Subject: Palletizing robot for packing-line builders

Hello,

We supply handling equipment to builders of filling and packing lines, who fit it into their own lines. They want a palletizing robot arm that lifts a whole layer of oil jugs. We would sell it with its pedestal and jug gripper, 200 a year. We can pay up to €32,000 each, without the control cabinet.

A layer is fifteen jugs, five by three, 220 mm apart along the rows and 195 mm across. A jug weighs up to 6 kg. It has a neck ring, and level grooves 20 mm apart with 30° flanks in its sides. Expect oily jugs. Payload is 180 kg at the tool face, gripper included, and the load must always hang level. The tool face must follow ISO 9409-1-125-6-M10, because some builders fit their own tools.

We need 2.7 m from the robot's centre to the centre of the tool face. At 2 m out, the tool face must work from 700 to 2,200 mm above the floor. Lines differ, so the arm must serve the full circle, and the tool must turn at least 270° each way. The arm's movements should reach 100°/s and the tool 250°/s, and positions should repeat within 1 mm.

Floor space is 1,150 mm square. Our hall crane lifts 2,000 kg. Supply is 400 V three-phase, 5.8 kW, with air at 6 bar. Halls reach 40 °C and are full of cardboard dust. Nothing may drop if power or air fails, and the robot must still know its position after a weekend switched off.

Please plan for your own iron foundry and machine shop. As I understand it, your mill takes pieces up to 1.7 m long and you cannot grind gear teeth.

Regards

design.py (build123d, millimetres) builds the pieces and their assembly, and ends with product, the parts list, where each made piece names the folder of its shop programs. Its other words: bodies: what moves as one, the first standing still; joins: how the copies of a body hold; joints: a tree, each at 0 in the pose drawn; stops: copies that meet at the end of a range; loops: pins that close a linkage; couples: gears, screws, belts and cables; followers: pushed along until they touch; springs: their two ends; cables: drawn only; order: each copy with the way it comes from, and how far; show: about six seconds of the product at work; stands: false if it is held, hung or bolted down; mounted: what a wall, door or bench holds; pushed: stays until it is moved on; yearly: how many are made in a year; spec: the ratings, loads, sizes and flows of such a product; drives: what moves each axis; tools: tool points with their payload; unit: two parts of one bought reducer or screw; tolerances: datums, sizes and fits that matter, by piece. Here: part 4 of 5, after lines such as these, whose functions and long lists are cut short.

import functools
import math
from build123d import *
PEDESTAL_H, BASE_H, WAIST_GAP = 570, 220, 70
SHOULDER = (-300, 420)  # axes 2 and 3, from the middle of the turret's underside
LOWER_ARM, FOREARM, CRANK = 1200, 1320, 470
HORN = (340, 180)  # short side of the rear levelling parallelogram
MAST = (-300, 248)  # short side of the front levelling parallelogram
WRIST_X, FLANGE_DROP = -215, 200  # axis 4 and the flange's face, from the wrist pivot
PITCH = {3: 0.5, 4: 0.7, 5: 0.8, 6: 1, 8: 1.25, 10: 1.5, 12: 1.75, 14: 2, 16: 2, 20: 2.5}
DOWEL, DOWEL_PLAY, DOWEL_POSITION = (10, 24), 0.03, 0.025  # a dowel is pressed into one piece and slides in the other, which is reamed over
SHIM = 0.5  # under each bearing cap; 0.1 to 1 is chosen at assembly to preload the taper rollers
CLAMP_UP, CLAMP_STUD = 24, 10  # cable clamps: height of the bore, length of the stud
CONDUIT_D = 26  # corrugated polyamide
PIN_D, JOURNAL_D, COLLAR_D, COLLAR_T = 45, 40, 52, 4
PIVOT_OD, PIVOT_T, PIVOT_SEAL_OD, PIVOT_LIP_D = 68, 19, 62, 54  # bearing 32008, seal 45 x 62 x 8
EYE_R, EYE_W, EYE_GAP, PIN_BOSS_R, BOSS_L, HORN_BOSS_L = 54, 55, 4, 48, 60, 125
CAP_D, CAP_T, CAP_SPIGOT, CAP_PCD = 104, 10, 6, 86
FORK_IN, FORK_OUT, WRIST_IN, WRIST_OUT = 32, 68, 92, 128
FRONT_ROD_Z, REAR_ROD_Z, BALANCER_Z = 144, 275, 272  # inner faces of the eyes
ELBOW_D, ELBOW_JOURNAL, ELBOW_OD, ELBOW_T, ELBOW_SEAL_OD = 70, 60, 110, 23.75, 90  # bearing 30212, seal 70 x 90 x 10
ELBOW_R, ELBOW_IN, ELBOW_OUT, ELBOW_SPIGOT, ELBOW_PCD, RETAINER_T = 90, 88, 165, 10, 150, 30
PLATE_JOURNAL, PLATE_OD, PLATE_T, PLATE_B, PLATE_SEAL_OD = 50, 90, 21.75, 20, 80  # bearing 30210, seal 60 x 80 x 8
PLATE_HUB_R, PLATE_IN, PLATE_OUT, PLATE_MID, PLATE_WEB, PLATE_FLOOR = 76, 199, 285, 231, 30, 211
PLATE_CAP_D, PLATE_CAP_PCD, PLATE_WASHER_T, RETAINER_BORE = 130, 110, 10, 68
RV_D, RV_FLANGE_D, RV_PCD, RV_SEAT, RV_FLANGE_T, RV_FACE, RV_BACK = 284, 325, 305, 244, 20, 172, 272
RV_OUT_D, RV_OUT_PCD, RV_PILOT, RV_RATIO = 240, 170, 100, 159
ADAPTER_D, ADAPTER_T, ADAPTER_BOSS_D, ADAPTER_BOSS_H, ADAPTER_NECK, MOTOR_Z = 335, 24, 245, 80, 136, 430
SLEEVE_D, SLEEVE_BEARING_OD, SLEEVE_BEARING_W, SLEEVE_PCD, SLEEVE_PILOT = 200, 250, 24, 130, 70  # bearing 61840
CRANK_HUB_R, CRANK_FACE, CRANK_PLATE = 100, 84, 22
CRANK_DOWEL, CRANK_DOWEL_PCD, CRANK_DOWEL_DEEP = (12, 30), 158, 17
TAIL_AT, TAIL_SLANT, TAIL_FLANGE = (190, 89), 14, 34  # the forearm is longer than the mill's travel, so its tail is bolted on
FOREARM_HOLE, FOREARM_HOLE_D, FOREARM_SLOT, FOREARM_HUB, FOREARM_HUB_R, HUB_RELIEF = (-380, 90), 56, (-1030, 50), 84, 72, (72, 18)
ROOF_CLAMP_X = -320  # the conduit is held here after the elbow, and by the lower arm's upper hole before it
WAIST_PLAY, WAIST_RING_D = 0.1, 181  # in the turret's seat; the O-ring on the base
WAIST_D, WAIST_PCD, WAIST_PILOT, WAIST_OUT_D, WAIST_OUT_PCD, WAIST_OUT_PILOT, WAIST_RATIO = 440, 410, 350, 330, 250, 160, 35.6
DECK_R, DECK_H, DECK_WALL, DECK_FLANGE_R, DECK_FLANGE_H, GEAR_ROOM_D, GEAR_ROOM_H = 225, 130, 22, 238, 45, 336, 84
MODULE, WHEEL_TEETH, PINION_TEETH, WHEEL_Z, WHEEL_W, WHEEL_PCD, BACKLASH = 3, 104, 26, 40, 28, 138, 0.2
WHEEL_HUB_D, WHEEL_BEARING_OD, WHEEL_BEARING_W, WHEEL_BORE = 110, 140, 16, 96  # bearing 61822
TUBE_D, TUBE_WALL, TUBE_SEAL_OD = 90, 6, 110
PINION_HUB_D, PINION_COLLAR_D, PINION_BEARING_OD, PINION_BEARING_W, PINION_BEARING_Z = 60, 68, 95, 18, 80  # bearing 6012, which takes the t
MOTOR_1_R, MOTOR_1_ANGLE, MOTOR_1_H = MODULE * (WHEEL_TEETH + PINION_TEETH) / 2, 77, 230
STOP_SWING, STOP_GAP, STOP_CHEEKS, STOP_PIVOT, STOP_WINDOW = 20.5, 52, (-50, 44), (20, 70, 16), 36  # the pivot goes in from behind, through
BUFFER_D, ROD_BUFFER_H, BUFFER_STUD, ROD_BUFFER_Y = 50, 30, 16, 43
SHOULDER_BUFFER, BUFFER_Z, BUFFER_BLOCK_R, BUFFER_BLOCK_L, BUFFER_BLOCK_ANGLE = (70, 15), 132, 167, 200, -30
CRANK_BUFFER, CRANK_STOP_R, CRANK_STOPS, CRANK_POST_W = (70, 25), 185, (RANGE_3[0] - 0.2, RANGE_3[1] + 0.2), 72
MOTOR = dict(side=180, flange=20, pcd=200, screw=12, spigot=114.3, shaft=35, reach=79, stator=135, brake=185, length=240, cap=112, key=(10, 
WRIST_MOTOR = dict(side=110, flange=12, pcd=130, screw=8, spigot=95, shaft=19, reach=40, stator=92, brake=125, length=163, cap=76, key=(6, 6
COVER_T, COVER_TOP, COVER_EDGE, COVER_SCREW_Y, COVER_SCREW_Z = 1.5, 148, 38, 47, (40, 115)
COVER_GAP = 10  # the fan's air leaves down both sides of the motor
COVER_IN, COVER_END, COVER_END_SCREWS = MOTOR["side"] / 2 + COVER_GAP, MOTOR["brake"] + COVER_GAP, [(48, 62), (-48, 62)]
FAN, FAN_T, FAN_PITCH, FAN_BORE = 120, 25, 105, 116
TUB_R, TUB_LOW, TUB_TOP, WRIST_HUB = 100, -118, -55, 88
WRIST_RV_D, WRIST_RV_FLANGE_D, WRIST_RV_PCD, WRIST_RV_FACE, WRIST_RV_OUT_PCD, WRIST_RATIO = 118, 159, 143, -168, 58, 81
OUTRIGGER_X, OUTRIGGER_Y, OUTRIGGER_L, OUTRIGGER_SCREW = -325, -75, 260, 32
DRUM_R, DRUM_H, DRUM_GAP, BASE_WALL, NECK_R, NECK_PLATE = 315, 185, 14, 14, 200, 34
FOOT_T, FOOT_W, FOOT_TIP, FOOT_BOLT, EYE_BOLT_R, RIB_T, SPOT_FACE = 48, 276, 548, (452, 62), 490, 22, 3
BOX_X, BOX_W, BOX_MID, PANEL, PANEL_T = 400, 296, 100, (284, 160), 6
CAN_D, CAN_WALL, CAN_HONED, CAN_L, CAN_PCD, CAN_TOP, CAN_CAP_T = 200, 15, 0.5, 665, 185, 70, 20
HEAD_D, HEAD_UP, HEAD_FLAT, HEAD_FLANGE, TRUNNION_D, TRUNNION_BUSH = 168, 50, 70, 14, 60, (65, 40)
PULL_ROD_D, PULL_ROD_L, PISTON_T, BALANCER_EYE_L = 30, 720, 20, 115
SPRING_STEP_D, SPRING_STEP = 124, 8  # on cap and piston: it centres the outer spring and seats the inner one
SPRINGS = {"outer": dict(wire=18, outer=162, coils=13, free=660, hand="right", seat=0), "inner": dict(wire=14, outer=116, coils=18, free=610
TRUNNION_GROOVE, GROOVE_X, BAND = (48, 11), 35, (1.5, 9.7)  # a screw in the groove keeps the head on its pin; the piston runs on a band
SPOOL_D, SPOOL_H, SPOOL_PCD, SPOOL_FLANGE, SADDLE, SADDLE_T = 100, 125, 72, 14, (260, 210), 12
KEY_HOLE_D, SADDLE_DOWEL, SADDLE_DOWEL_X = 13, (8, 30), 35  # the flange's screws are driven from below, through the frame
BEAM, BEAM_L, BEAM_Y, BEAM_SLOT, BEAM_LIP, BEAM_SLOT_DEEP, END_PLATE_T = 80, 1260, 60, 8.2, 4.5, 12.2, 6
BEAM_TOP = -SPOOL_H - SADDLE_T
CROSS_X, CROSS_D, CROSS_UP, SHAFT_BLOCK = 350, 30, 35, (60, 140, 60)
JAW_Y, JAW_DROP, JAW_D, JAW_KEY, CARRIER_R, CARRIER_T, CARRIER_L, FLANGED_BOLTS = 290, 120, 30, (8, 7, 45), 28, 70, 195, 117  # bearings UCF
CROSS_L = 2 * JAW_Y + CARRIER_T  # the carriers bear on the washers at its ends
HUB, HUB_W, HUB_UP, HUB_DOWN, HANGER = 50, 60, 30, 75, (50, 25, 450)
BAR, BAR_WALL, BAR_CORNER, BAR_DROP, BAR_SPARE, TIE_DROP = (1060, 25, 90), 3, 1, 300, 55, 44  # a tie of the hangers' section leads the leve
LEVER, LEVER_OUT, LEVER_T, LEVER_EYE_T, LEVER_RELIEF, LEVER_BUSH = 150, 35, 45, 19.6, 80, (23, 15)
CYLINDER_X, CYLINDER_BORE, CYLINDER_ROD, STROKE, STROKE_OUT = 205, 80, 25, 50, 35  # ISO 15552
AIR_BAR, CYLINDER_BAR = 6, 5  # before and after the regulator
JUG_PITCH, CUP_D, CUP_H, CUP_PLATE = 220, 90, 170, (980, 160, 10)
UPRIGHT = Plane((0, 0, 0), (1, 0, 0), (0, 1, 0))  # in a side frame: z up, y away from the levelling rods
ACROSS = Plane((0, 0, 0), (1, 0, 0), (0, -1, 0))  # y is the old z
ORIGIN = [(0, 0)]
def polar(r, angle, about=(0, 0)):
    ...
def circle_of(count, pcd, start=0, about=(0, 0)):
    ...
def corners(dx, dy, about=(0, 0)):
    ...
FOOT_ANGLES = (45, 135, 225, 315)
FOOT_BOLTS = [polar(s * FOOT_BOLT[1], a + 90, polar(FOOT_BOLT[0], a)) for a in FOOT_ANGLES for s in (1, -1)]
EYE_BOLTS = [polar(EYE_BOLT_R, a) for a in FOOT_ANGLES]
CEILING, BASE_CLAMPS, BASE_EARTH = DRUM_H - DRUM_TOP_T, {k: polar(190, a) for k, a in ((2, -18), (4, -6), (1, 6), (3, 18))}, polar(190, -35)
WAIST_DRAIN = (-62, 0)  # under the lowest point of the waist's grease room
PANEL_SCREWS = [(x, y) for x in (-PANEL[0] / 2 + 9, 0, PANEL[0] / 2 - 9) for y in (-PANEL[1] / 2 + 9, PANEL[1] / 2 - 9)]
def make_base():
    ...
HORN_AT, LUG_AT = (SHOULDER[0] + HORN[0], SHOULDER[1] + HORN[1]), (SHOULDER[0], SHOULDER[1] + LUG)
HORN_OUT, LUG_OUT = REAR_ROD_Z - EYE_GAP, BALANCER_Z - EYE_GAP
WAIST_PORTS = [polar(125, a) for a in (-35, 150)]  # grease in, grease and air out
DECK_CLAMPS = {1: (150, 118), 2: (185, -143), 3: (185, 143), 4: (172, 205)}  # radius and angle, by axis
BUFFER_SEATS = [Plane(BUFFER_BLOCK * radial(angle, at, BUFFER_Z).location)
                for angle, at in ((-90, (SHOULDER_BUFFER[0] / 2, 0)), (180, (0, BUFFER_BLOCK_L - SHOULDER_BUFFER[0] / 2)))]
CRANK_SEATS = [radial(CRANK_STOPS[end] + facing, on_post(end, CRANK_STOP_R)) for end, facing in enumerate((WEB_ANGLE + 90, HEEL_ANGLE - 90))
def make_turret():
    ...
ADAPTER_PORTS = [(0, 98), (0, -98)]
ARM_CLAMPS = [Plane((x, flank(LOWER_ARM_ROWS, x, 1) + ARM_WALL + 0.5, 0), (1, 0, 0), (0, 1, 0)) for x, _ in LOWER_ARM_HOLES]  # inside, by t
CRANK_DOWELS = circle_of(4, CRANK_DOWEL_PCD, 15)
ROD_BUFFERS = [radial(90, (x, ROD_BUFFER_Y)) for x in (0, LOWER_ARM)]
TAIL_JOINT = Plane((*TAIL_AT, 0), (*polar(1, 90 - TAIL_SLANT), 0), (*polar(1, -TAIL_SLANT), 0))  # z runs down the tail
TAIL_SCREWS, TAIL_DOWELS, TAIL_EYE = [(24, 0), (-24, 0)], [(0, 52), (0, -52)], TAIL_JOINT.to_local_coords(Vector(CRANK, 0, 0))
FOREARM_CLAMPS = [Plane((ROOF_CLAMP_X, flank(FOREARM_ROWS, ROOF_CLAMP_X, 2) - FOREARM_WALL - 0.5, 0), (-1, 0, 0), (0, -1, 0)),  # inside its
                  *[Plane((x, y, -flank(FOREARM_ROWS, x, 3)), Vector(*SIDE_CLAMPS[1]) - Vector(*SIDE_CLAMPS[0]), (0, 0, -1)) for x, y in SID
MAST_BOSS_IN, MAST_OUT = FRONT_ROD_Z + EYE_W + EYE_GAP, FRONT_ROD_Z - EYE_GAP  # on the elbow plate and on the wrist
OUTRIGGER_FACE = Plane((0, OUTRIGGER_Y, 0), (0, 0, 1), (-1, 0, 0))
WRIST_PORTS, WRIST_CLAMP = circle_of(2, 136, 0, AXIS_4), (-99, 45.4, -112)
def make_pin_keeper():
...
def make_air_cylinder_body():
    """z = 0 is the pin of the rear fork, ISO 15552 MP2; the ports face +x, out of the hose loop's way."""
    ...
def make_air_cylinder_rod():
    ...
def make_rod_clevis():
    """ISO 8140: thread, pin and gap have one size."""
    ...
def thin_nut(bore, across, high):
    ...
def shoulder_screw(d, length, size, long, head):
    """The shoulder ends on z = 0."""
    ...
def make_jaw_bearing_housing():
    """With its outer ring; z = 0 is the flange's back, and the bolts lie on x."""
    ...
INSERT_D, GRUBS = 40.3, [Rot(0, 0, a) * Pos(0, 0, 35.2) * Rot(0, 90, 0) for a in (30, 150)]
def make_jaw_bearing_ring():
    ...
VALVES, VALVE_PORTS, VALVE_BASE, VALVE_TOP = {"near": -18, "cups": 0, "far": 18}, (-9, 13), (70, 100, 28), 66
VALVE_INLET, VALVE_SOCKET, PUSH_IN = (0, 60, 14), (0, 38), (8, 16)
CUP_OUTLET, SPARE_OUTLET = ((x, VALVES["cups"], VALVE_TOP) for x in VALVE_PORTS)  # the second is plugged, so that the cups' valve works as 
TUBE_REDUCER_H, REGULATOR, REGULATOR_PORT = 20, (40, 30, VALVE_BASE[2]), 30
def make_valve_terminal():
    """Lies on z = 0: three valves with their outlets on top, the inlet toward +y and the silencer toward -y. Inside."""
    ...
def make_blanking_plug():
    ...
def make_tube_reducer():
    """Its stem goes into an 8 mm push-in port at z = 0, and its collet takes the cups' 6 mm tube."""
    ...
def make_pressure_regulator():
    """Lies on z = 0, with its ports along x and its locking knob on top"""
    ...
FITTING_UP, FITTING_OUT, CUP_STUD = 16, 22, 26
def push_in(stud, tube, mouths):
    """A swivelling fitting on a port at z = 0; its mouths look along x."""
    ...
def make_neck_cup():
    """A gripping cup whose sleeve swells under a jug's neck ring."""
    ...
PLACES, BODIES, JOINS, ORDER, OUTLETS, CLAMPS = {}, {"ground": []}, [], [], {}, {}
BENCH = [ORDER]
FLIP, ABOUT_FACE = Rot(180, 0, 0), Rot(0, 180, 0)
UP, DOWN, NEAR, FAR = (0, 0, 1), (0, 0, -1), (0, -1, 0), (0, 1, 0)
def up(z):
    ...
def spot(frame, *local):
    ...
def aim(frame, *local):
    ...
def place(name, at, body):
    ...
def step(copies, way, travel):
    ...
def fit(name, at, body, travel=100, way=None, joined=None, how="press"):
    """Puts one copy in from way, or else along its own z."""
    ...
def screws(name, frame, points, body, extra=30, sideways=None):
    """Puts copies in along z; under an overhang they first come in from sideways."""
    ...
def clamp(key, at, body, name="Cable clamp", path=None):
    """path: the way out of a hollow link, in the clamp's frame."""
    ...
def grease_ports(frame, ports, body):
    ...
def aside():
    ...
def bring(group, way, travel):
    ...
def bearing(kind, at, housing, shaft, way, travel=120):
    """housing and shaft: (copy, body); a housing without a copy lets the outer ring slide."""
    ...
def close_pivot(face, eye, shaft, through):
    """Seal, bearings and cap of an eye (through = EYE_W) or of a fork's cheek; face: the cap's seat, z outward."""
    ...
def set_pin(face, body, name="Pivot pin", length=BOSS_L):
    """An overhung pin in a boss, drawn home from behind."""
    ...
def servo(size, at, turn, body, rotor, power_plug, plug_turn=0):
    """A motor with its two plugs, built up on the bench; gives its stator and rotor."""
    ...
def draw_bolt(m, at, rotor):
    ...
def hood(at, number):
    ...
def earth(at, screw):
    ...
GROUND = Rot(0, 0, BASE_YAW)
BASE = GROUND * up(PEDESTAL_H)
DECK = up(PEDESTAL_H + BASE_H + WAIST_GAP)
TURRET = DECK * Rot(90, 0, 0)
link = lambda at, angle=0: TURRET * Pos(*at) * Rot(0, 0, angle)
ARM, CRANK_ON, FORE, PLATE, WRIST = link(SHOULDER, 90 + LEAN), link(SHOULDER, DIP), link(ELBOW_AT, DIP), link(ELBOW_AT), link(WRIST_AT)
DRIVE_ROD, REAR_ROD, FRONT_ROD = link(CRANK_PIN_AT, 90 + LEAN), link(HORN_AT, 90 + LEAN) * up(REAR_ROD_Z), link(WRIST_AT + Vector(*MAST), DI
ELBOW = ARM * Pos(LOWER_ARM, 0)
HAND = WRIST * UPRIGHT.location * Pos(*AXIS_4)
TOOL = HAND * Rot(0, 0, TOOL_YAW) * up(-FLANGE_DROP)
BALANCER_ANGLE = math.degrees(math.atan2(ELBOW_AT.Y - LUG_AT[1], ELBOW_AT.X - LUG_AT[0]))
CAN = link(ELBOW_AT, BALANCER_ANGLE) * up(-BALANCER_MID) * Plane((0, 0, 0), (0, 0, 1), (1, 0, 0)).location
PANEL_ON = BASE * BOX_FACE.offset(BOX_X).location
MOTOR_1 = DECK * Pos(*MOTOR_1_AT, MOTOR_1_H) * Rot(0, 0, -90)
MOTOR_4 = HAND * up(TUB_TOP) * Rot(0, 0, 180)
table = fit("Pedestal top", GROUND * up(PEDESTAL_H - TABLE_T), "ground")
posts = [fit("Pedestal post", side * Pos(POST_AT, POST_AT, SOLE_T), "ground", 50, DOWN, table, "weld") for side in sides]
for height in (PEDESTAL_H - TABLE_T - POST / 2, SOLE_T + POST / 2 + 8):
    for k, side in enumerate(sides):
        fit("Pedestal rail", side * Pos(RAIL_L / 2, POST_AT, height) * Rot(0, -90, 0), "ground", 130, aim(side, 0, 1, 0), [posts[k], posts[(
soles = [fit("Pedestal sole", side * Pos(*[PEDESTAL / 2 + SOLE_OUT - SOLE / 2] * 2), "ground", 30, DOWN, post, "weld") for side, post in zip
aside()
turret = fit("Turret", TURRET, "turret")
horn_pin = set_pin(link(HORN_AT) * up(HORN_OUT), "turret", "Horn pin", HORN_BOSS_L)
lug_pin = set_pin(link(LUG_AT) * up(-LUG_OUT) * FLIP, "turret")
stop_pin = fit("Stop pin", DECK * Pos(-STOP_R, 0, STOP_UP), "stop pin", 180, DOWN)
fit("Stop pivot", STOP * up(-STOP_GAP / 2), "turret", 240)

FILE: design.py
for face in BUFFER_SEATS:
    BENCH[-1].append({"put": [place("Shoulder buffer", at := TURRET * face.location, "turret")], "path": [[30 * v for v in aim(at, 0, 0, 1)], [-550, 0, 0]]})
crank_buffers = [fit("Crank buffer", TURRET * face.location, "turret", 30) for face in CRANK_SEATS]
BENCH[-1][-1] = {"put": crank_buffers[1:], "path": [[45 * v for v in aim(TURRET * CRANK_SEATS[1].location, 0, 0, 1)], [0, 0, 550]]}
aside()
WHEEL = DECK * Rot(0, 0, MOTOR_1_ANGLE)
step([place("Waist reducer case", DECK, "turret"), place("Waist reducer output", DECK * GROUND, "ground"), place("Waist reducer input", WHEEL, "centre gear")], UP, 0)
fit("Waist O-ring", DECK * up(7), "turret", 60)
wheel = fit("Centre gear", WHEEL * up(WHEEL_Z), "centre gear", 20)
screws("Screw M8x45", WHEEL * up(WHEEL_Z + WHEEL_W), circle_of(8, WHEEL_PCD), "centre gear")
bearing("61822", DECK * up(GEAR_ROOM_H), (None, "turret"), (wheel, "centre gear"), UP, 30)
bring("waist drive", DOWN, 130)
screws("Screw M12x40", DECK * up(-20) * FLIP, circle_of(16, WAIST_PCD, -MOTOR_1_ANGLE - 11.25), "turret", 60)
fit("Base O-ring", DECK * up(GLAND / 2 - WAIST_GAP), "ground", 30, DOWN)
aside()
base = fit("Base", BASE, "ground")
for number, at in BASE_CLAMPS.items():
    clamp(("base", number), BASE * Pos(*at, CEILING) * ABOUT_FACE, "ground")
earth(BASE * Pos(*BASE_EARTH, CEILING) * FLIP * Rot(0, 0, 90), "Screw M6x12")
fit("Drain plug", BASE * Pos(*WAIST_DRAIN, BASE_H - NECK_PLATE) * FLIP, "ground", 30)
tube = fit("Cable tube", BASE * up(BASE_H - NECK_PLATE + 6), "ground", 60, None, base)
bring("base", DOWN, 320)
screws("Screw M16x60", BASE * up(BASE_H - NECK_PLATE) * FLIP, circle_of(12, WAIST_OUT_PCD, 15), "ground", 200)
fit("Seal 90", DECK * up(DECK_H + 5) * FLIP, "turret", 45, UP, turret)
fit("Cable guard", DECK * up(TUBE_TOP), "ground", 30, UP, tube)
grease_ports(DECK * up(DECK_H), WAIST_PORTS, "turret")
for number, (r, angle) in DECK_CLAMPS.items():
    clamp(("deck", number), DECK * Rot(0, 0, angle) * Pos(r, 0, DECK_H), "turret")
bring("waist", UP, 100)
for k, angle in enumerate(FOOT_ANGLES):
    for name, height in (("Washer M20", 0), ("Foot bolt M20x70", 3)):
        screws(name, BASE * up(FOOT_T - SPOT_FACE + height), FOOT_BOLTS[2 * k:2 * k + 2], "ground", 10, aim(BASE, *polar(1, angle), 0))
# Each ring lies in the plane of its sling; two of them lift the arm, without the pedestal, at up to 30 degrees.
step([place("Eye bolt", BASE * Pos(*at, FOOT_T - SPOT_FACE) * Rot(0, 0, angle), "ground") for at, angle in zip(EYE_BOLTS, FOOT_ANGLES)], UP, 50)

# ---- connector panel
aside()
fit("Connector panel", PANEL_ON, "ground")
outside = PANEL_ON * up(PANEL_T)
for kind, (at, size) in SOCKETS.items():
    socket = fit(f"{kind.title()} socket", outside * Pos(*at), "ground", 40)
    screws("Button screw M4x10", outside * up(4), SOCKET_SCREWS[kind], "ground")
fit("Air inlet", outside * Pos(*AIR_INLET), "ground", 40)
fit("Union nut", PANEL_ON * Pos(*AIR_INLET) * FLIP, "ground", 40)
earth(PANEL_ON * Pos(*EARTH_STUD) * FLIP, "Screw M6x8")
bring("panel", aim(PANEL_ON, 0, 0, 1), 80)
screws("Screw M6x16", outside, PANEL_SCREWS, "ground")
aside()
fit("Battery lid", lid := outside * Pos(*BOARD_AT), "ground")
inside = lid * ABOUT_FACE
screws("Board spacer", inside, BOARD_HOLES, "ground")
screws("Screw M3x8", lid * up(LID[2]), BOARD_HOLES, "ground")
fit("Battery board", inside * up(BOARD_UP), "ground", 20)
screws("Screw M3x6", inside * up(BOARD_UP + 1.6), BOARD_HOLES, "ground")
bring("battery", aim(PANEL_ON, 0, 0, 1), 60)
screws("Button screw M4x10", lid * up(LID[2]), LID_HOLES, "ground")
for kind, (at, size) in SOCKETS.items():
    fit(f"{kind.title()} hood", outside * Pos(*at), "ground", 40, None, f"{kind.title()} socket-1")

# ---- shoulder
aside()
lower_arm = fit("Lower arm", ARM, "lower arm")
for key, name, face in zip(("lower arm", "elbow"), ("Cable clamp", "Conduit clamp"), ARM_CLAMPS):
    clamp(key, ARM * face.location, "lower arm", name, [(0, 0, 59), (0, 200, 0)])
crank = fit("Crank", CRANK_ON, "crank", 330, aim(ARM, 0, -1, 0))
aside()
sleeve = fit("Crank sleeve", CRANK_ON * up(-RV_FACE), "crank")
bearing("61840", ARM * up(8 - RV_FACE), (None, "lower arm"), (sleeve, "crank"), NEAR, 100)
for at in CRANK_DOWELS:
    fit("Crank dowel", CRANK_ON * Pos(*at, -CRANK_FACE - CRANK_DOWEL[1] / 2), "crank", 30, None, sleeve)
bring("sleeve", FAR, 120)
screws("Screw M16x80", CRANK_ON * up(34 - RV_FACE) * FLIP, circle_of(12, SLEEVE_PCD), "crank", 50)
bring("lower arm and crank", aim(TURRET, -0.5, 1, 0), 500)
MOTORS = {}
for number, cheek, driven, body in ((2, link(SHOULDER), ARM, "lower arm"), (3, link(SHOULDER) * ABOUT_FACE, CRANK_ON * ABOUT_FACE, "crank")):
    out, adapter = aim(cheek, 0, 0, 1), cheek * up(RV_SEAT + RV_FLANGE_T)
    step([place("Shoulder reducer case", cheek, "turret"), place("Shoulder reducer output", driven, body)], out, 130)
    screws("Screw M16x110", driven * up(RV_BACK - 17), circle_of(12, RV_OUT_PCD, 15), body)
    fit("Shoulder O-ring", adapter * up(3.5), "turret", 170)
    housing = fit("Motor adapter", adapter, "turret", 190)
    screws("Screw M12x55", adapter * up(ADAPTER_T - 9), circle_of(16, RV_PCD), "turret")
    grease_ports(adapter * up(ADAPTER_BOSS_H), ADAPTER_PORTS[::-1], "turret")
    fit("Seal 60", cheek * up(MOTOR_Z - 8) * FLIP, "turret", 30, out, housing)
    aside()
    MOTORS[number] = servo("Main", cheek * up(MOTOR_Z), 0, "turret", f"rotor {number}", "Shoulder power plug")
    fit("Shoulder reducer input", cheek, f"rotor {number}", 90, aim(cheek, 0, 0, -1))
    draw_bolt(MOTOR, cheek * up(MOTOR_Z), f"rotor {number}")
    bring(f"motor {number}", out, 250)
    screws("Screw M12x40", cheek * up(MOTOR_Z + MOTOR["flange"]), circle_of(4, MOTOR["pcd"], 45), "turret")
    hood(cheek * up(MOTOR_Z), number)

# ---- waist motor
PINION_TURN = MOTOR_1_ANGLE + 180 / PINION_TEETH + 90
fit("Motor O-ring", MOTOR_1 * up(-4.6), "turret", 30)
aside()
MOTORS[1] = servo("Main", MOTOR_1, PINION_TURN, "turret", "rotor 1", "Waist power plug")
aside()
shank = fit("Waist pinion", pinion := MOTOR_1 * Rot(0, 0, PINION_TURN) * up(PINION_Z - MOTOR_1_H), "rotor 1"), "rotor 1"
bearing("6012", pinion * up(PINION_JOURNAL[1]), (None, "turret"), shank, UP, 150)
bring("pinion", DOWN, 90)
draw_bolt(MOTOR, MOTOR_1, "rotor 1")
bring("motor 1", UP, 220)
screws("Screw M12x40", MOTOR_1 * up(MOTOR["flange"]), circle_of(4, MOTOR["pcd"], 45), "turret")
hood(MOTOR_1, 1)

# ---- elbow and drive rod
aside()
forearm, joint = fit("Forearm", FORE, "forearm"), FORE * TAIL_JOINT.location
clamp("forearm", FORE * FOREARM_CLAMPS[0].location, "forearm", "Conduit clamp", [(0, 0, 62), (ROOF_CLAMP_X - FOREARM_HOLE[0], 0, 0), (0, 150, 0)])
for k, face in enumerate(FOREARM_CLAMPS[1:]):
    clamp(("side", k), FORE * face.location, "forearm", "Conduit clamp")
for at in TAIL_DOWELS:
    fit("Dowel pin", joint * Pos(*at, -DOWEL[1] / 2), "forearm", 30, None, forearm)
tail = fit("Forearm tail", joint, "forearm", 30)
screws("Screw M20x65", joint * up(TAIL_FLANGE), TAIL_SCREWS, "forearm", 280)
bring("forearm", aim(ARM, 1, 0, 0), 400)
elbow_shaft = fit("Elbow shaft", FORE, "forearm", 450, FAR, forearm), "forearm"
for face, cap, thick in ((ELBOW, "Elbow retainer", RETAINER_T - 15), (ELBOW * FLIP, "Trunnion", 15)):
    out = aim(face, 0, 0, 1)
    fit("Seal 70", face * up(ELBOW_SHOULDER - 2.25) * FLIP, "lower arm", 170, out, lower_arm)
    bearing("30212", face * up(ELBOW_OUT - ELBOW_SPIGOT) * FLIP, (lower_arm, "lower arm"), elbow_shaft, out, 160)
    fit(f"Shim {ELBOW_OD}", face * up(ELBOW_OUT - ELBOW_SPIGOT), "lower arm", 130)
    fit(cap, face * up(ELBOW_OUT), "lower arm", 130)
    screws("Screw M8x30", face * up(ELBOW_OUT + thick), circle_of(8, ELBOW_PCD, 22.5), "lower arm")
    fit("Grease nipple", face * up(ELBOW_OUT) * GREASE_WAY.location * up(ELBOW_R), "lower arm", 15)
fit("Seal 60", ELBOW * up(ELBOW_OUT + RETAINER_T - 2) * FLIP, "lower arm", 110, NEAR, "Elbow retainer-1")
aside()
drive_rod = fit("Drive rod", DRIVE_ROD, "drive rod")
for face in ROD_BUFFERS:
    fit("Rod buffer", DRIVE_ROD * face.location, "drive rod", 30)
bring("drive rod", aim(FORE, 1, 0, 0), 300)
for frame, fork in ((CRANK_ON * Pos(CRANK, 0), (crank, "crank")), (FORE * Pos(CRANK, 0), (tail, "forearm"))):
    axle = fit("Fork axle", frame * FLIP, "drive rod", 150, NEAR, drive_rod), "drive rod"
    for face in (frame, frame * FLIP):
        close_pivot(face * up(FORK_OUT), fork, axle, FORK_OUT - FORK_IN)

# ---- wrist
aside()
wrist = fit("Wrist housing", WRIST, "wrist")
mast_pin = set_pin(WRIST * Pos(*MAST, MAST_OUT), "wrist")
aside()
step([place("Wrist reducer case", HAND, "wrist"), place("Wrist reducer output", TOOL * up(FLANGE_DROP), "tool")], DOWN, 0)
fit("Wrist O-ring", HAND * up(TUB_LOW + 7), "wrist", 70)
bring("wrist reducer", DOWN, 90)
screws("Screw M6x35", HAND * up(TUB_LOW - 20) * FLIP, circle_of(12, WRIST_RV_PCD), "wrist")
fit("Drain plug", HAND * WRIST_DRAIN.location, "wrist", 15)
fit("Tool flange", TOOL, "tool", 40, DOWN)
screws("Screw M10x30", TOOL * up(19) * FLIP, circle_of(6, WRIST_RV_OUT_PCD), "tool")
grease_ports(WRIST * UPRIGHT.location * up(TUB_TOP), WRIST_PORTS, "wrist")
clamp("wrist", WRIST * Plane(WRIST_CLAMP, (-1, 0, 0), (0, 1, 0)).location, "wrist")
fit("Seal 35", HAND * up(TUB_TOP - 6) * FLIP, "wrist", 30, UP, wrist)
aside()
MOTORS[4] = servo("Wrist", MOTOR_4, 180, "wrist", "rotor 4", "Wrist power plug", -90)
fit("Wrist reducer input", HAND, "rotor 4", 50, DOWN)
draw_bolt(WRIST_MOTOR, MOTOR_4, "rotor 4")
bring("motor 4", UP, 95)
screws("Screw M8x25", MOTOR_4 * up(WRIST_MOTOR["flange"]), circle_of(4, WRIST_MOTOR["pcd"], 45), "wrist")
aside()
BOOM = WRIST * OUTRIGGER_FACE.offset(-OUTRIGGER_X).location * Pos(0, OUTRIGGER_RISE - 6)
foot = fit("Outrigger foot", BOOM, "wrist")
boom = fit("Outrigger arm", BOOM * Pos(0, 20, OUTRIGGER_FOOT_T), "wrist", 20, None, foot, "weld")
BOOM_POST = BOOM * Pos(0, -4, OUTRIGGER_FOOT_T + OUTRIGGER_L - OUTRIGGER_POST[0] / 2) * UPRIGHT.location
fit("Outrigger post", BOOM_POST, "wrist", 20, aim(BOOM, 0, 0, 1), boom, "weld")
fit("Hose clip", BOOM_POST * up(OUTRIGGER_POST[1]) * Rot(0, 0, 90), "wrist", 30)
clamp("outrigger", BOOM_POST * POST_CLAMP.location, "wrist", "Hose clamp")
bring("outrigger", aim(BOOM, 0, 0, 1), 30)
screws("Screw M8x20", BOOM * up(OUTRIGGER_FOOT_T), [(s * OUTRIGGER_SCREW, 6 - OUTRIGGER_RISE) for s in (1, -1)], "wrist")
bring("wrist", aim(FORE, -1, 0, 0), 300)
axle = fit("Wrist axle", WRIST, "forearm", 270, FAR, forearm), "forearm"
for face in (WRIST, WRIST * FLIP):
    close_pivot(face * up(WRIST_OUT), (wrist, "wrist"), axle, WRIST_OUT - WRIST_IN)

# ---- levelling linkage
front_rod = fit("Front rod", FRONT_ROD, "front rod", 80), "front rod"
close_pivot(FRONT_ROD * up(EYE_W), front_rod, mast_pin, EYE_W)
aside()
elbow_plate = fit("Elbow plate", PLATE, "elbow plate"), "elbow plate"
front_pin = set_pin(PLATE * Pos(*MAST, MAST_BOSS_IN) * FLIP, "elbow plate")
rear_pin = set_pin(PLATE * Pos(*HORN, HORN_OUT), "elbow plate")
fit("Seal 60", PLATE * up(PLATE_IN + 11) * FLIP, "elbow plate", 100, NEAR, elbow_plate[0])
bearing("30210", PLATE * up(PLATE_FLOOR), elbow_plate, elbow_shaft, NEAR, 100)
fit("Elbow spacer", PLATE * up(PLATE_FLOOR + PLATE_T), "forearm", 80)
bearing("30210", PLATE * up(PLATE_OUT - ELBOW_SPIGOT) * FLIP, elbow_plate, elbow_shaft, NEAR, 60)
bring("elbow plate", NEAR, 120)  # a stud in the shaft's thread draws it on by the inner rings and their spacer
fit("Elbow washer", PLATE * up(PLATE_TOP), "forearm", 30)
screws("Countersunk screw M10x25", PLATE * up(PLATE_TOP + PLATE_WASHER_T), ORIGIN, "forearm")
fit(f"Shim {PLATE_OD}", PLATE * up(PLATE_OUT - ELBOW_SPIGOT), "elbow plate", 30)
fit("Elbow cap", PLATE * up(PLATE_OUT), "elbow plate", 30)
screws("Screw M6x16", PLATE * up(PLATE_OUT + CAP_T - 6), circle_of(6, PLATE_CAP_PCD, 30), "elbow plate")
fit("Grease nipple", PLATE * up(PLATE_OUT + CAP_T), "elbow plate", 15)
close_pivot(FRONT_ROD * Pos(FOREARM, 0) * FLIP, front_rod, front_pin, EYE_W)
rear_rod = fit("Rear rod", REAR_ROD, "rear rod", 80), "rear rod"
for x, pin in ((0, horn_pin), (LOWER_ARM, rear_pin)):
    close_pivot(REAR_ROD * Pos(x, 0, EYE_W), rear_rod, pin, EYE_W)

# ---- balancer: greased, closed in a press, jacked to the pins' distance and hung; then two short screws close the jacking holes
PISTON = CAN * up(BALANCER_EYE_L + PULL_ROD_L - BALANCER_SPAN)
CAN_END = CAN * up(-CAN_TOP - CAN_L) * FLIP
BALANCER_EYE = link(LUG_AT, BALANCER_ANGLE) * up(-BALANCER_Z) * FLIP
aside()
fit("Balancer tube", CAN * up(-CAN_TOP - CAN_L), "balancer")
end_cap = fit("Balancer cap", CAN_END, "balancer", 30)
screws("Screw M8x35", CAN_END * up(CAN_CAP_T), circle_of(12, CAN_PCD, 15), "balancer")
fit("Rod bush", CAN_END * up(-CAN_SPIGOT), "balancer", 50, None, end_cap)
fit("Spring guide", PISTON * up(SPRING_STEP - SPRING_FITTED), "balancer", 700)
for name, sizes in SPRINGS.items():
    fit(f"{name.title()} spring", PISTON * up(sizes["seat"] - SPRING_FITTED), "balancer", 700)
aside()
fit("Balancer rod", PISTON * up(-PULL_ROD_L), "balancer rod")
fit("Balancer piston", PISTON, "balancer rod", 30)
BENCH[-1].append({"put": [place("Guide band", PISTON * up(BAND_SEAT[1] + 0.1), "balancer rod")], "in_place": "wound"})
screws("Screw M20x55", PISTON * up(PISTON_T), ORIGIN, "balancer rod")
bring("piston", aim(CAN, 0, 0, 1), 900)
head = fit("Balancer head", CAN, "balancer", 30)
screws("Screw M8x30", CAN * up(HEAD_FLANGE - CAN_TOP), circle_of(12, CAN_PCD, 15), "balancer")
fit("Trunnion bush", CAN * HEAD_SIDE.location * up(-TRUNNION_BUSH[1] / 2), "balancer", 110, None, head)
fit("Stud M20x70", PISTON * up(35 - PULL_ROD_L), "balancer rod", 50, aim(CAN, 0, 0, -1))
eye = fit("Balancer eye", BALANCER_EYE, "balancer rod", 50, aim(CAN, 0, 0, -1)), "balancer rod"
bring("balancer", FAR, 140)
screws("Cap bolt M10x25", CAN * up(HEAD_UP), [(GROOVE_X, 0)], "balancer")
close_pivot(BALANCER_EYE * up(EYE_W), eye, lug_pin, EYE_W)
screws("Cap bolt M10x25", CAN * up(HEAD_UP), JACKS, "balancer")

# ---- gripper: built on the bench, and bolted to the flange as a unit
fit("Dowel pin", TOOL * Pos(*FLANGE_DOWEL, -DOWEL[1] / 2), "tool", 30, DOWN, "Tool flange-1")
BEAMS = TOOL * up(BEAM_TOP)
HALVES = {"near": BEAMS, "far": BEAMS * Rot(0, 0, 180)}
SWINGS = {side: half * Plane((0, -JAW_Y, CROSS_UP - JAW_DROP), (0, 0, 1), (1, 0, 0)).location for side, half in HALVES.items()}
BARRELS = {side: half * Pos(-CYLINDER_X, CYLINDER_L - JAW_Y - LEVER_OUT, CYLINDER_UP) * ACROSS.location for side, half in HALVES.items()}
UNDER, SIDEWAYS = BEAMS * up(-BEAM) * FLIP, Rot(0, -90, 0)
CUP_TOPS = [BEAMS * Pos(x, y, CUP_STUD - BEAM - CUP_PLATE[2]) for x, y in CUPS]
aside()
fit("Cup plate", UNDER, "tool")
step([place("Neck cup", at * up(-CUP_STUD), "tool") for at in CUP_TOPS], DOWN, 50)
screws("Lock nut M12", BEAMS * up(-BEAM), CUPS, "tool")
step([place("Cup tee" if k else "Cup elbow", at, "tool") for k, at in enumerate(CUP_TOPS)], UP, 20)
for half in HALVES.values():
    aside()
    fit("Gripper beam", half * Pos(0, -BEAM_Y, -BEAM / 2) * Rot(0, 90, 0), "tool")
    on_top = [x for x, y in SADDLE_SCREWS if y < 0] + [s * (CROSS_X + BLOCK_OFFSET + BLOCK_SCREWS[0][0]) for s in (1, -1)] + [CYLINDER_X + x for x, y in MOUNT_SCREWS]
    nuts = [half * Pos(x, -BEAM_Y, -BEAM_LIP) for x in on_top] + [half * Pos(x, y, BEAM_LIP - BEAM) * FLIP for x, y in CUP_PLATE_SCREWS if y < 0]
    step([place("Slot nut", at, "tool") for at in nuts], aim(half, 1, 0, 0), BEAM_L)
    bring(f"beam {len(PLACES['Gripper beam'])}", UP, 30)
screws("Screw M8x20", UNDER * up(CUP_PLATE[2]), CUP_PLATE_SCREWS, "tool")
aside()
saddle = fit("Gripper saddle", BEAMS, "tool")
for at in SADDLE_DOWELS:
    fit("Saddle dowel", BEAMS * Pos(*at, SADDLE_T - SADDLE_DOWEL[1]), "tool", 30, DOWN, saddle)
terminal = fit("Valve terminal", TERMINAL := BEAMS * Pos(VALVE_X, 0, SADDLE_T), "tool", 20)
screws("Screw M4x35", TERMINAL * up(VALVE_BASE[2]), VALVE_SCREWS, "tool")
fit("Valve plug", TERMINAL * Pos(*VALVE_SOCKET, VALVE_BASE[2] + SOCKET_H) * Rot(0, 0, 180), "tool", 20, None, terminal)

fit("Blanking plug", TERMINAL * Pos(*SPARE_OUTLET), "tool", 30, None, terminal)
fit("Tube reducer", TERMINAL * Pos(*CUP_OUTLET), "tool", 30, None, terminal)
fit("Pressure regulator", REGULATOR_ON := BEAMS * Pos(0, REGULATOR_Y, SADDLE_T), "tool", 20)
screws("Screw M4x35", REGULATOR_ON * up(REGULATOR[2]), REGULATOR_SCREWS, "tool")
clamp("saddle", BEAMS * Pos(*SADDLE_CLAMP, SADDLE_T) * Rot(0, 0, 90), "tool", "Hose clamp")
aside()
fit("Gripper spool", TOOL, "tool")
clamp("spool", TOOL * SPOOL_CLAMP.location, "tool", "Hose clamp")
bring("spool", UP, 30)
screws("Countersunk screw M10x30", BEAMS * FLIP, circle_of(6, SPOOL_PCD), "tool")
bring("saddle", UP, 40)
screws("Screw M8x22", BEAMS * up(SADDLE_T), SADDLE_SCREWS, "tool")
for half in HALVES.values():
    fit("Beam end plate", end := half * Pos(BEAM_L / 2, 0, -BEAM / 2) * HEAD_SIDE.location, "tool", 20)
    screws("Button screw M10x25", end * up(END_PLATE_T), [(BEAM_Y, 0), (-BEAM_Y, 0)], "tool")
for side, barrel in BARRELS.items():
    cylinder, rod = f"{side} cylinder", f"{side} rod"
    out, foot, rear = aim(barrel, 0, 0, 1), barrel * Pos(0, -CYLINDER_UP), barrel * SIDEWAYS
    mount = fit("Cylinder mount", foot, "tool", 20, UP)
    fit("Mount bush", rear * up(-MOUNT_BUSH[1] / 2), "tool", 40, None, mount)
    screws("Screw M8x25", foot * UPRIGHT.location * up(MOUNT_FOOT[1]), MOUNT_SCREWS, "tool", 60)
    aside()
    step([place("Air cylinder body", barrel, cylinder), place("Air cylinder rod", barrel, rod)], UP, 0)
    for z in CYLINDER_PORTS:
        fit("Throttle elbow", barrel * up(z) * HEAD_SIDE.location * up(CYLINDER_SIDE / 2) * Rot(0, 0, 90 * (side == "near")), cylinder, 30)
    fit("Clevis nut", barrel * up(ROD_SHOULDER), rod, 40)
    fit("Rod clevis", barrel * up(ROD_SHOULDER + CLEVIS_NUT), rod, 40)
    bring(cylinder, out, 40)
    fit("Cylinder pin", rear * up(-CYLINDER_FORK[1] / 2), cylinder, 112)
    fit("Lock nut M12", rear * up(-CYLINDER_FORK[1] / 2) * FLIP, cylinder, 20)
for half in HALVES.values():
    fit("Shaft block", block := half * Pos(CROSS_X + BLOCK_OFFSET, 0), "tool", 20)
    screws("Screw M8x35", block * up(SHAFT_BLOCK[2] - 35), BLOCK_SCREWS, "tool", 50)
    fit("Cross shaft", half * Pos(CROSS_X, 0, CROSS_UP) * ACROSS.location, "tool", 420)
    screws("Set screw M8x10", block * up(CROSS_UP + FLAT_FLOOR + 10), BLOCK_SET_SCREWS, "tool")


def keyed(name, at, body, way, travel):
    """Key, piece and set screw on a jaw's shaft."""
    fit("Jaw key", at * KEY_SEAT.location, body, 20)
    copy = fit(name, at, body, travel, aim(at, 0, 0, way))
    screws("Set screw M8x10", at * ACROSS.location * up(JAW_D / 2 + 10), ORIGIN, body)
    return copy


for side, half in HALVES.items():
    jaw, rod, swing = f"{side} jaw", f"{side} rod", SWINGS[side]
    out, front = aim(BARRELS[side], 0, 0, 1), BARRELS[side] * up(CYLINDER_L) * SIDEWAYS
    aside()
    fit("Jaw shaft", swing, jaw)
    lever = keyed("Jaw lever", swing * up(-CYLINDER_X), jaw, -1, 270)
    fit("Lever bush", front * up(-LEVER_BUSH[1] / 2), jaw, 30, None, lever)
    posts = [half * Pos(s * CROSS_X, -JAW_Y, CROSS_UP) * Rot(0, 0, 90 - 90 * s) * ACROSS.location for s in (1, -1)]
    for s, post in zip((1, -1), posts):
        aside()
        fit("Jaw carrier", post, "tool")
        face = post * CARRIER_FACE.location
        step([place("Jaw bearing housing", face, "tool"), place("Jaw bearing ring", face, jaw)], aim(face, 0, 0, 1), 20)
        screws("Screw M14x35", face * up(14), FLANGED_SCREWS, "tool")
        bring(f"carrier {len(PLACES['Jaw carrier'])}", aim(swing, 0, 0, s), 130)
        for at in GRUBS:
            fit("Set screw M6x6", face * at * up(JAW_D / 2 + 6), jaw, 15)
        keyed("Jaw hub", hub := swing * up(s * HANGER_X), jaw, s, 60)
        fit("Jaw hanger", hub * HUB_FACE.location, jaw, 20)
    fit("Jaw tie", swing * up(HANGER_X - TIE_SPAN / 2) * TIE_FACE.location * Pos(0, TIE_DROP), jaw, 20)
    for name, z, over in zip(("Screw M8x40", "Screw M8x40", "Screw M8x65"), KEYS, (0, HANGER[1], HANGER[1])):
        screws(name, swing * up(z) * TIE_FACE.location * up(over), HANGER_SCREWS, jaw)
    bar = fit("Jaw bar", face := swing * HUB_FACE.location * Pos(0, BAR_DROP) * ABOUT_FACE, jaw, 20)
    screws("Screw M8x25", face * up(BAR_WALL), BAR_SCREWS, jaw)
    fit("Jaw pad", face * up(BAR[1]) * HEAD_SIDE.location, jaw, 20, aim(face, 0, 0, 1), bar, "glue")
    bring(jaw, out, 100)
    for post in posts:
        screws("Set screw M8x10", post * UPRIGHT.location * up(FLAT_FLOOR + 10), CARRIER_SET_SCREWS, "tool")
    fit("Lever pin", cheek := front * up(-CLEVIS_PIN), rod, 66)
    fit("Lock nut M16", cheek * FLIP, rod, 25)
    ends, tips = [(s * CROSS_X, 0) for s in (1, -1)], half * up(CROSS_UP) * ACROSS.location * up(CROSS_L / 2)
    screws("Stop washer", tips, ends, "tool")
    screws("Stop bolt M12x25", tips * up(3), ends, "tool")
bring("gripper", DOWN, 60)
for half in HALVES.values():
    screws("Screw M10x30", half * up(-BEAM_TOP - SPOOL_FLANGE) * FLIP, FLANGE_SCREWS[:3], "tool", 5, aim(half, 0, -1, 0))


# ================================================================ the pieces
YELLOW, BLACK, RED, ORANGE = "#f0c010 paint", "#18181a paint", "#c81830 paint", "#d9731a paint"
IRON, LIGHT_CAST, ALLOY, C45, MILD, S355, LIGHT = "ductile iron", "aluminium A356", "alloy steel 42CrMo4", "steel C45", "mild steel S235", "structural steel S355", "aluminium 6061-T6"
MADE = {
    "Pedestal top": (MILD, BLACK), "Pedestal post": (MILD, BLACK), "Pedestal rail": (MILD, BLACK), "Pedestal sole": (MILD, BLACK),
    "Base": (IRON, YELLOW), "Turret": (IRON, YELLOW), "Motor adapter": (IRON, YELLOW), "Lower arm": (IRON, YELLOW), "Crank": (IRON, YELLOW), "Drive rod": (IRON, YELLOW),
    "Forearm": (IRON, YELLOW), "Forearm tail": (IRON, YELLOW), "Elbow plate": (IRON, YELLOW), "Rear rod": (LIGHT_CAST, YELLOW), "Front rod": (LIGHT_CAST, YELLOW), "Wrist housing": (LIGHT_CAST, YELLOW),
    "Connector panel": (MILD, BLACK), "Battery board": ("FR4", "green"), "Fan cover": ("steel DC01", RED), "Cable tube": ("stainless steel 304", "stainless steel"),
    "Centre gear": (ALLOY, "steel"), "Waist pinion": (ALLOY, "steel"), "Crank sleeve": (C45, "blackened steel"),
    "Pivot pin": (ALLOY, "ground steel"), "Horn pin": (ALLOY, "ground steel"), "Fork axle": (ALLOY, "ground steel"), "Wrist axle": (ALLOY, "ground steel"), "Elbow shaft": (ALLOY, "ground steel"),
    "Trunnion": (ALLOY, "blackened steel"), "Pivot cap": (C45, "blackened steel"), "Elbow cap": (C45, "blackened steel"), "Pin keeper": (C45, "blackened steel"),
    "Pivot washer": (C45, "blackened steel"), "Elbow washer": (C45, "blackened steel"), "Elbow spacer": (C45, "blackened steel"), "Elbow retainer": (C45, "blackened steel"),
    "Tool flange": (C45, "blackened steel"), "Balancer tube": (S355, BLACK), "Balancer head": (LIGHT, BLACK), "Balancer cap": (S355, BLACK), "Balancer piston": ("cast iron", "cast iron"),
    "Balancer rod": ("hardened shaft steel", "chrome"), "Balancer eye": (IRON, BLACK), "Outer spring": ("spring steel", "blackened steel"), "Inner spring": ("spring steel", "blackened steel"),
    "Outrigger foot": (MILD, ORANGE), "Outrigger arm": (MILD, ORANGE), "Outrigger post": (MILD, ORANGE),
    "Gripper spool": (LIGHT, "aluminium"), "Gripper saddle": (LIGHT, "aluminium"), "Gripper beam": ("aluminium 6063-T6", "aluminium"), "Beam end plate": (LIGHT, "aluminium"),
    "Cup plate": (LIGHT, "aluminium"), "Shaft block": (LIGHT, "aluminium"), "Cross shaft": (C45, "chrome"), "Jaw carrier": (LIGHT, "aluminium"), "Jaw shaft": (C45, "chrome"),
    "Jaw lever": ("aluminium 7075-T6", "aluminium"), "Jaw hanger": (LIGHT, "aluminium"), "Jaw bar": (LIGHT, "aluminium"), "Cylinder mount": (LIGHT, "aluminium"), "Jaw hub": (LIGHT, "aluminium"),
    "Jaw pad": ("rubber NBR", "grey rubber"), "Spring guide": ("acetal (POM)", "white plastic"), "Battery lid": (MILD, BLACK), "Stop pin": (S355, "zinc steel"),
    "Jaw tie": (LIGHT, "aluminium"), "Cable guard": ("acetal (POM)", "white plastic"),
}
STANDARDS = {"Screw": "ISO4762", "Button screw": "ISO7380", "Cap bolt": "ISO7380", "Countersunk screw": "ISO10642", "Foot bolt": "ISO4017", "Stop bolt": "ISO4017", "Set screw": "ISO4026", "Stud": "ROD", "Lock nut": "ISO10511"}


def thread(male, d, start, end, pitch=None):
    return {"male": male, "d": d, "pitch": pitch or PITCH[d], "from": list(start), "to": list(end)}


def threads(d, points, z0, z1):
    return [thread(False, d, (*p, z0), (*p, z1)) for p in points]


def shaft_thread(m):
    return threads(m["bolt"][0], ORIGIN, -m["reach"], m["bolt"][2] - m["reach"])


def unit(sold_as, material, finish, grams, make, *sizes, **more):
    return {"bought": sold_as, "material": material, "finish": finish, "grams": grams, **more}, functools.partial(make, *sizes)


MAIN_SERVO = "AC servo motor 180 frame, 5.5 kW, 400 V, 35 N m at 1500 rpm, 87 N m and 3000 rpm at most, with thermal protector, 24 V brake and absolute encoder"
WRIST_SERVO = "AC servo motor 110 frame, 1.2 kW, 400 V, 4 N m at 3000 rpm, 12 N m and 4500 rpm at most, with thermal protector, 24 V brake and absolute encoder"
SHOULDER_RV, WAIST_RV, WRIST_RV = "cycloidal reducer size 500, 159:1, 4900 N m", "hollow cycloidal reducer size 320, 35.6:1, 3136 N m", "cycloidal reducer size 42, 81:1, 412 N m"
PUSH, PULL = (round(CYLINDER_BAR / 10 * math.pi / 4 * (CYLINDER_BORE ** 2 - d ** 2)) for d in (0, CYLINDER_ROD))
CYLINDER = f"ISO air cylinder {CYLINDER_BORE} x {STROKE} with rear fork, {PUSH} N at {CYLINDER_BAR} bar"
FLANGED = "insert ball bearing 30 in a two-bolt cast flange, UCFL206 pattern, without nipple"
BOUGHT = {
    "Main motor stator": unit(MAIN_SERVO, "steel and copper", BLACK, 16000, motor_stator, MOTOR, threads=[
        thread(False, 5, (s * 90, COVER_SCREW_Y, z), (s * 80, COVER_SCREW_Y, z)) for s in (1, -1) for z in COVER_SCREW_Z]),
    "Main motor rotor": unit(MAIN_SERVO, "steel", "steel", 6500, motor_rotor, MOTOR, threads=shaft_thread(MOTOR)),
    "Main motor brake": unit(MAIN_SERVO, "steel", BLACK, 5500, motor_brake, MOTOR, threads=threads(5, COVER_END_SCREWS, MOTOR["brake"], MOTOR["brake"] - 10)),
    "Main motor encoder": unit(MAIN_SERVO, "aluminium", BLACK, 700, motor_encoder, MOTOR),
    "Wrist motor stator": unit(WRIST_SERVO, "steel and copper", BLACK, 3800, motor_stator, WRIST_MOTOR),
    "Wrist motor rotor": unit(WRIST_SERVO, "steel", "steel", 1400, motor_rotor, WRIST_MOTOR, threads=shaft_thread(WRIST_MOTOR)),
    "Wrist motor brake": unit(WRIST_SERVO, "steel", BLACK, 1300, motor_brake, WRIST_MOTOR),
    "Wrist motor encoder": unit(WRIST_SERVO, "aluminium", BLACK, 300, motor_encoder, WRIST_MOTOR),
    "Shoulder power plug": unit("keyed straight motor plug, 8 pins, 630 V 46 A", "aluminium", BLACK, 150, straight_plug, motor_sockets(MOTOR)["power"][0]),
    "Waist power plug": unit("keyed right-angle motor plug, 8 pins, 630 V 46 A", "aluminium", BLACK, 160, elbow_plug, motor_sockets(MOTOR)["power"][0]),
    "Wrist power plug": unit("keyed right-angle motor plug, 6 pins, 630 V 13 A", "aluminium", BLACK, 60, elbow_plug, motor_sockets(WRIST_MOTOR)["power"][0]),
    "Encoder plug": unit("keyed right-angle encoder plug, 7 pins, 60 V 3 A", "aluminium", BLACK, 45, elbow_plug, 18),
    "Shoulder reducer case": unit(SHOULDER_RV, "steel", "steel", 16000, make_shoulder_reducer_case),
    "Shoulder reducer output": unit(SHOULDER_RV, "steel", "steel", 36000, make_shoulder_reducer_output),
    "Shoulder reducer input": unit(SHOULDER_RV, "steel", "steel", 3800, make_shoulder_reducer_input),
    "Waist reducer case": unit(WAIST_RV, "steel", YELLOW, 27000, make_waist_reducer_case),
    "Waist reducer output": unit(WAIST_RV, "steel", "steel", 49000, make_waist_reducer_output, threads=threads(16, circle_of(12, WAIST_OUT_PCD, 15), -WAIST_GAP, 32 - WAIST_GAP)),
    "Waist reducer input": unit(WAIST_RV, "steel", "steel", 4500, make_waist_reducer_input, threads=threads(8, circle_of(8, WHEEL_PCD), WHEEL_Z, 18)),
    "Wrist reducer case": unit(WRIST_RV, "steel", "#4a4228 paint", 3200, make_wrist_reducer_case, threads=[thread(False, 6, *[spot(WRIST_DRAIN.location, 0, 0, z) for z in (0, -10)])]),
    "Wrist reducer output": unit(WRIST_RV, "steel", "steel", 3100, make_wrist_reducer_output, threads=threads(10, circle_of(6, WRIST_RV_OUT_PCD), WRIST_RV_FACE, WRIST_RV_FACE + 20)),
    "Wrist reducer input": unit(WRIST_RV, "steel", "steel", 330, make_wrist_reducer_input),
    "Fan": unit("axial fan 120 x 120 x 25, 24 V 4 W, with M4 inserts", "PBT", "black plastic", 170, make_fan, threads=threads(4, corners(FAN_PITCH / 2, FAN_PITCH / 2), 0, -FAN_T)),
    "Finger guard": unit("wire finger guard 120", "steel", "chrome", 45, make_finger_guard),
    "Fan terminal box": unit("terminal box 72 x 40, 2 poles, 24 V", "ABS", "black plastic", 40, make_fan_terminal_box),
    "Eye bolt": unit("eye bolt DIN580 M20, 1200 kg, 860 kg inclined, steel C15E, zinc-plated", "forged steel C15E", "zinc steel", 450, make_eye_bolt, threads=[thread(True, 20, (0, 0, -30), (0, 0, 0))]),
    "Grease nipple": unit("grease nipple M6, DIN 71412 A, straight", "zinc steel", "zinc steel", 3.1, make_grease_nipple_nipple, threads=[thread(True, 6, (0, 0, -5.5), (0, 0, 0))]),
    "Power socket": unit("heavy-duty connector socket 10B, 9 pins of 40 A and 12 of 10 A, 690 V", "aluminium", "grey paint", 190, heavy_socket, *SOCKETS["power"][1]),
    "Signal socket": unit("heavy-duty connector socket 6B, 50 pins, 50 V 4 A", "aluminium", "grey paint", 150, heavy_socket, *SOCKETS["signal"][1]),
    "Power hood": unit("heavy-duty connector plug 10B, 9 pins of 40 A and 12 of 10 A, 690 V", "aluminium", "grey paint", 280, heavy_hood, *SOCKETS["power"][1]),
    "Signal hood": unit("heavy-duty connector plug 6B, 50 pins, 50 V 4 A", "aluminium", "grey paint", 230, heavy_hood, *SOCKETS["signal"][1]),
    "Air inlet": unit("push-in panel union for 8 mm tube", "brass", "nickel", 50, make_air_inlet, threads=[thread(True, 16, (0, 0, -22), (0, 0, 0), 1)]),
    "Earth lug": unit("earth ring terminal lug M6, 4 mm2", "copper", "zinc steel", 3, make_earth_lug),
    "Earth lock washer": unit("serrated lock washer DIN 6798 A 6.4", "spring steel", "zinc steel", 0.4, washer, 6.4, 11, 0.7),
    "Grommet": unit("push-in cable grommet for an 8 mm hole", "rubber", "black rubber", 0.4, make_grommet),
    "Union nut": unit("panel union lock nut M16x1", "brass", "nickel", 10, thin_nut, 16, 22, 6, threads=[thread(False, 16, (0, 0, 0), (0, 0, 6), 1)]),
    "Board spacer": unit("hexagon standoff M3 x 10, tapped through", "brass", "brass", 1.6, thin_nut, 3, 5.5, BOARD_UP, threads=threads(3, ORIGIN, 0, BOARD_UP)),
    "Hose clip": unit("conduit holder 30 with stud M8", "PA6", "black plastic", 25, make_hose_clip, threads=[thread(True, 8, (0, 0, -12), (0, 0, 0))]),
    "Rod bush": unit("wrapped bush 30 x 34 x 30", "steel, bronze and PTFE", "bronze", 46, washer, 30.06, 34, 30),
    "Trunnion bush": unit("wrapped bush 60 x 65 x 40", "steel, bronze and PTFE", "bronze", 150, washer, TRUNNION_D, *TRUNNION_BUSH),
    "Lever bush": unit("wrapped bush 20 x 23 x 15", "steel, bronze and PTFE", "bronze", 11, washer, CLEVIS_PIN + 0.04, *LEVER_BUSH),
    "Mount bush": unit("wrapped bush 16 x 18 x 25", "steel, bronze and PTFE", "bronze", 10, washer, 16.04, *MOUNT_BUSH),
    "Guide band": unit("piston guide band 9.7 x 1.5, cut to length", "PTFE", "bronze", 23, washer, BAND_SEAT[0], BAND_SEAT[0] + 2 * BAND[0], BAND[1], flexible=True),
    "Slot nut": unit("T-slot nut for profile, slot 8, M8, steel", "mild steel", "zinc steel", 12.6, make_slot_nut, threads=threads(8, ORIGIN, 1.2, -6.4)),
    "Air cylinder body": unit(CYLINDER, "aluminium", "aluminium", 2750, make_air_cylinder_body, threads=[
        thread(False, PORT_D, (CYLINDER_SIDE / 2, 0, z), (CYLINDER_SIDE / 2 - 13, 0, z), PORT_PITCH) for z in CYLINDER_PORTS]),
    "Air cylinder rod": unit(CYLINDER, "chromed steel C45", "chrome", 1000, make_air_cylinder_rod, threads=[thread(True, CLEVIS_PIN, (0, 0, ROD_SHOULDER), (0, 0, ROD_SHOULDER + CLEVIS_L / 2), 1.5)]),
    "Clevis nut": unit("piston rod nut M20x1.5", "steel", "zinc steel", 36, thin_nut, CLEVIS_PIN, 30, CLEVIS_NUT, threads=[thread(False, CLEVIS_PIN, (0, 0, 0), (0, 0, CLEVIS_NUT), 1.5)]),
    "Rod clevis": unit("rod clevis ISO 8140 M20x1.5", "steel", "zinc steel", 560, make_rod_clevis, threads=[thread(False, CLEVIS_PIN, (0, 0, 0), (0, 0, CLEVIS_L / 2), 1.5)]),

    **{name: unit(f"shoulder screw {d} x {length}, M{size}, ISO 7379, 12.9", "alloy steel 12.9", "blackened steel", grams, shoulder_screw, d, length, size, long, head,
                  threads=[thread(True, size, (0, 0, 0), (0, 0, -long))])
       for name, d, length, size, long, head, grams in (("Cylinder pin", 16, CYLINDER_FORK[1], 12, 18, 11, 190), ("Lever pin", CLEVIS_PIN, 2 * CLEVIS_PIN, 16, 22, 14, 200),
                                                        ("Stop pivot", *STOP_PIVOT, 22, 14, 275))},
    **{name: unit(f"polyurethane buffer {sizes[0]} x {sizes[1]}, {shore} Shore A, stud M10", "polyurethane and steel", "black rubber", grams, buffer, *sizes, threads=[thread(True, 10, (0, 0, -BUFFER_STUD), (0, 0, 0))])
       for name, sizes, shore, grams in (("Shoulder buffer", (*SHOULDER_BUFFER, 34, 2), 95, 155), ("Rod buffer", (BUFFER_D, ROD_BUFFER_H, 23, 4), 90, 115),
                                         ("Crank buffer", (*CRANK_BUFFER, 34, 2), 95, 200))},
    "Blanking plug": unit("push-in blanking plug 8, 10 bar", "PBT", "black plastic", 2, make_blanking_plug),
    "Tube reducer": unit("push-in reducing fitting, 8 mm stem to 6 mm tube, 10 bar", "PBT", "black plastic", 4, make_tube_reducer),
    "Pressure regulator": unit(f"air pressure regulator, push-in ports for 8 mm tube, 400 l/min, locked at {CYLINDER_BAR} bar", "aluminium and PBT", "dark grey plastic", 110, make_pressure_regulator),
    "Jaw bearing housing": unit(FLANGED, "cast iron", "#8c1424 paint", 790, make_jaw_bearing_housing),
    "Jaw bearing ring": unit(FLANGED, "bearing steel 100Cr6", "ground steel", 140, make_jaw_bearing_ring, threads=[thread(False, 6, spot(at, 0, 0, JAW_D / 2), spot(at, 0, 0, INSERT_D / 2)) for at in GRUBS]),
    "Jaw key": unit("parallel key DIN6885 A 8 x 7 x 45, steel C45", C45, "steel", 19, make_jaw_key),
    "Valve terminal": unit("terminal of three pneumatic 5/2 valves with two coils each, 24 V DC 1 W, with check valve, pressure switch, silencer and push-in ports", "aluminium", "dark grey plastic", 720, make_valve_terminal),
    "Valve plug": unit("keyed right-angle plug M12, 12 pins, 30 V 1.5 A", "brass and TPU", BLACK, 25, elbow_plug, 12),
    "Throttle elbow": unit("push-in one-way flow control elbow G3/8, 8 mm tube, 10 bar", "brass and PBT", "nickel", 58, push_in, PORT_D, 8, 1, threads=[
        thread(True, PORT_D, (0, 0, -0.7 * PORT_D), (0, 0, 0), PORT_PITCH)]),
    **{f"Cup {kind}": unit(f"tall push-in {kind} M5 for 6 mm tube, 10 bar", "brass and PBT", "nickel", 6 + 3 * mouths, push_in, 5, 6, mouths, threads=[thread(True, 5, (0, 0, -3.5), (0, 0, 0))])
       for kind, mouths in (("elbow", 1), ("tee", 2))},
    "Neck cup": unit("pneumatic bottle-neck gripping cup 90 that closes under the neck ring, 300 N at 5 bar, hollow stud M12", "aluminium and rubber", "dark grey plastic", 600, make_neck_cup, threads=[
        thread(True, 12, (0, 0, 0), (0, 0, CUP_STUD)), *threads(5, ORIGIN, CUP_STUD, CUP_STUD - 6)]),
    "Drain plug": unit("screw plug M6 with sealing ring", "steel", "zinc steel", 3, make_drain_plug, threads=[thread(True, 6, (0, 0, -6), (0, 0, 0))]),
    "Cover standoff": unit("male-female hexagon standoff M5 x 10 + 8, 8 across flats, brass", "brass", "brass", 4.64, make_hexagon_standoff_male_standoff, threads=[
        thread(True, 5, (0, 0, -1.2), (0, 0, -8)), *threads(5, ORIGIN, COVER_GAP, 1.5)]),
    **{name: unit(f"rubber-lined cable clamp {bore}, stud M8", "steel and rubber", BLACK, 12 + bore, cable_clamp, bore, threads=[thread(True, 8, (0, 0, -CLAMP_STUD), (0, 0, 0))])
       for name, bore in (("Cable clamp", 24), ("Conduit clamp", CONDUIT_D), ("Hose clamp", 14))},
    "Stop washer": unit("large washer ISO 7093 M12", "steel", "zinc steel", 22, washer, 13, 37, 3),
    "Washer M20": ({"bought": "ISO7089 M20"}, functools.partial(washer, 21, 37, 3)),
    **{name: ({"bought": "ISO2338 {}x{}".format(*sizes)}, functools.partial(dowel, *sizes)) for name, sizes in (("Dowel pin", DOWEL), ("Crank dowel", CRANK_DOWEL), ("Saddle dowel", SADDLE_DOWEL))},
}
for d, od, w, grams in ((35, 52, 7, 17), (PIN_D, PIVOT_SEAL_OD, 8, 25), (ELBOW_JOURNAL, PLATE_SEAL_OD, 8, 38), (ELBOW_D, ELBOW_SEAL_OD, 10, 55), (TUBE_D, TUBE_SEAL_OD, 12, 82)):
    BOUGHT[f"Seal {d}"] = unit(f"rotary shaft seal {d} x {od} x {w}, type A, nbr", "rubber", "black rubber", grams, shaft_seal, d, od, w)
for name, bore, cord in (("Waist", WAIST_PILOT - 2 * GLAND, CORD), ("Shoulder", RV_D - 2 * GLAND, CORD), ("Wrist", WRIST_RV_D - 2 * GLAND, CORD), ("Base", WAIST_RING_D, CORD), ("Motor", *MOTOR_RING)):
    BOUGHT[f"{name} O-ring"] = {"bought": f"ORING {bore:g}x{cord}"}, functools.partial(o_ring, bore, cord)
for bore, od in ((55, PIVOT_OD), (70, PLATE_OD), (90, ELBOW_OD)):
    BOUGHT[f"Shim {od}"] = unit(f"shim ring {bore} x {od} x {SHIM}, steel, DIN 988", "steel", "steel", round((od ** 2 - bore ** 2) * SHIM / 162), washer, bore, od - 0.2, SHIM)
for kind, b in TAPER_BEARINGS.items():
    for ring, make, grams in (("outer", taper_cup, b["grams"][0]), ("inner", taper_cone, b["grams"][1])):
        BOUGHT[f"Bearing {kind} {ring} ring"] = unit(f"taper roller bearing {kind}, {b['bore']} x {b['od']} x {b['t']}", "bearing steel 100Cr6", "ground steel", grams, functools.partial(make, **b))
for kind, sizes, grams in (("61822", (WHEEL_HUB_D, WHEEL_BEARING_OD, WHEEL_BEARING_W), 250), ("61840", (SLEEVE_D, SLEEVE_BEARING_OD, SLEEVE_BEARING_W), 1340),
                           ("6012", (PINION_HUB_D, PINION_BEARING_OD, PINION_BEARING_W), 210)):
    for ring in ("outer", "inner"):
        BOUGHT[f"Bearing {kind} {ring} ring"] = unit("sealed ball bearing {}, {} x {} x {}".format(kind, *sizes), "bearing steel 100Cr6", "ground steel", grams, ball_ring, *sizes, ring == "outer")
for name in PLACES:
    kind, _, size = name.rpartition(" M")
    if kind in STANDARDS:
        finish = "blackened steel" if kind in ("Foot bolt", "Stop bolt", "Cap bolt", "Set screw") else YELLOW if size == "12x55" else "zinc steel"
        BOUGHT[name] = {"bought": f"{STANDARDS[kind]} M{size}", "finish": finish}, functools.partial(fastener, STANDARDS[kind], *map(int, size.split("x")))


def folder(name):
    return name.lower().replace(" ", "_")


def copies(name, piece=None):
    piece = piece or BOUGHT[name][1]()
    return [at * piece for at in PLACES[name]]


if __name__ == "__main__":
    assembly = Compound(children=[
        *copies("Pedestal top", make_pedestal_top()),  # Pedestal top
        *copies("Pedestal post", make_pedestal_post()),  # Pedestal post
        *copies("Pedestal rail", make_pedestal_rail()),  # Pedestal rail
        *copies("Pedestal sole", make_pedestal_sole()),  # Pedestal sole
        *copies("Turret", make_turret()),  # Turret
        *copies("Horn pin", make_horn_pin()),  # Horn pin
        *copies("Pin keeper", make_pin_keeper()),  # Pin keeper
        *copies("Pivot pin", make_pivot_pin()),  # Pivot pin
        *copies("Centre gear", make_centre_gear()),  # Centre gear
        *copies("Base", make_base()),  # Base
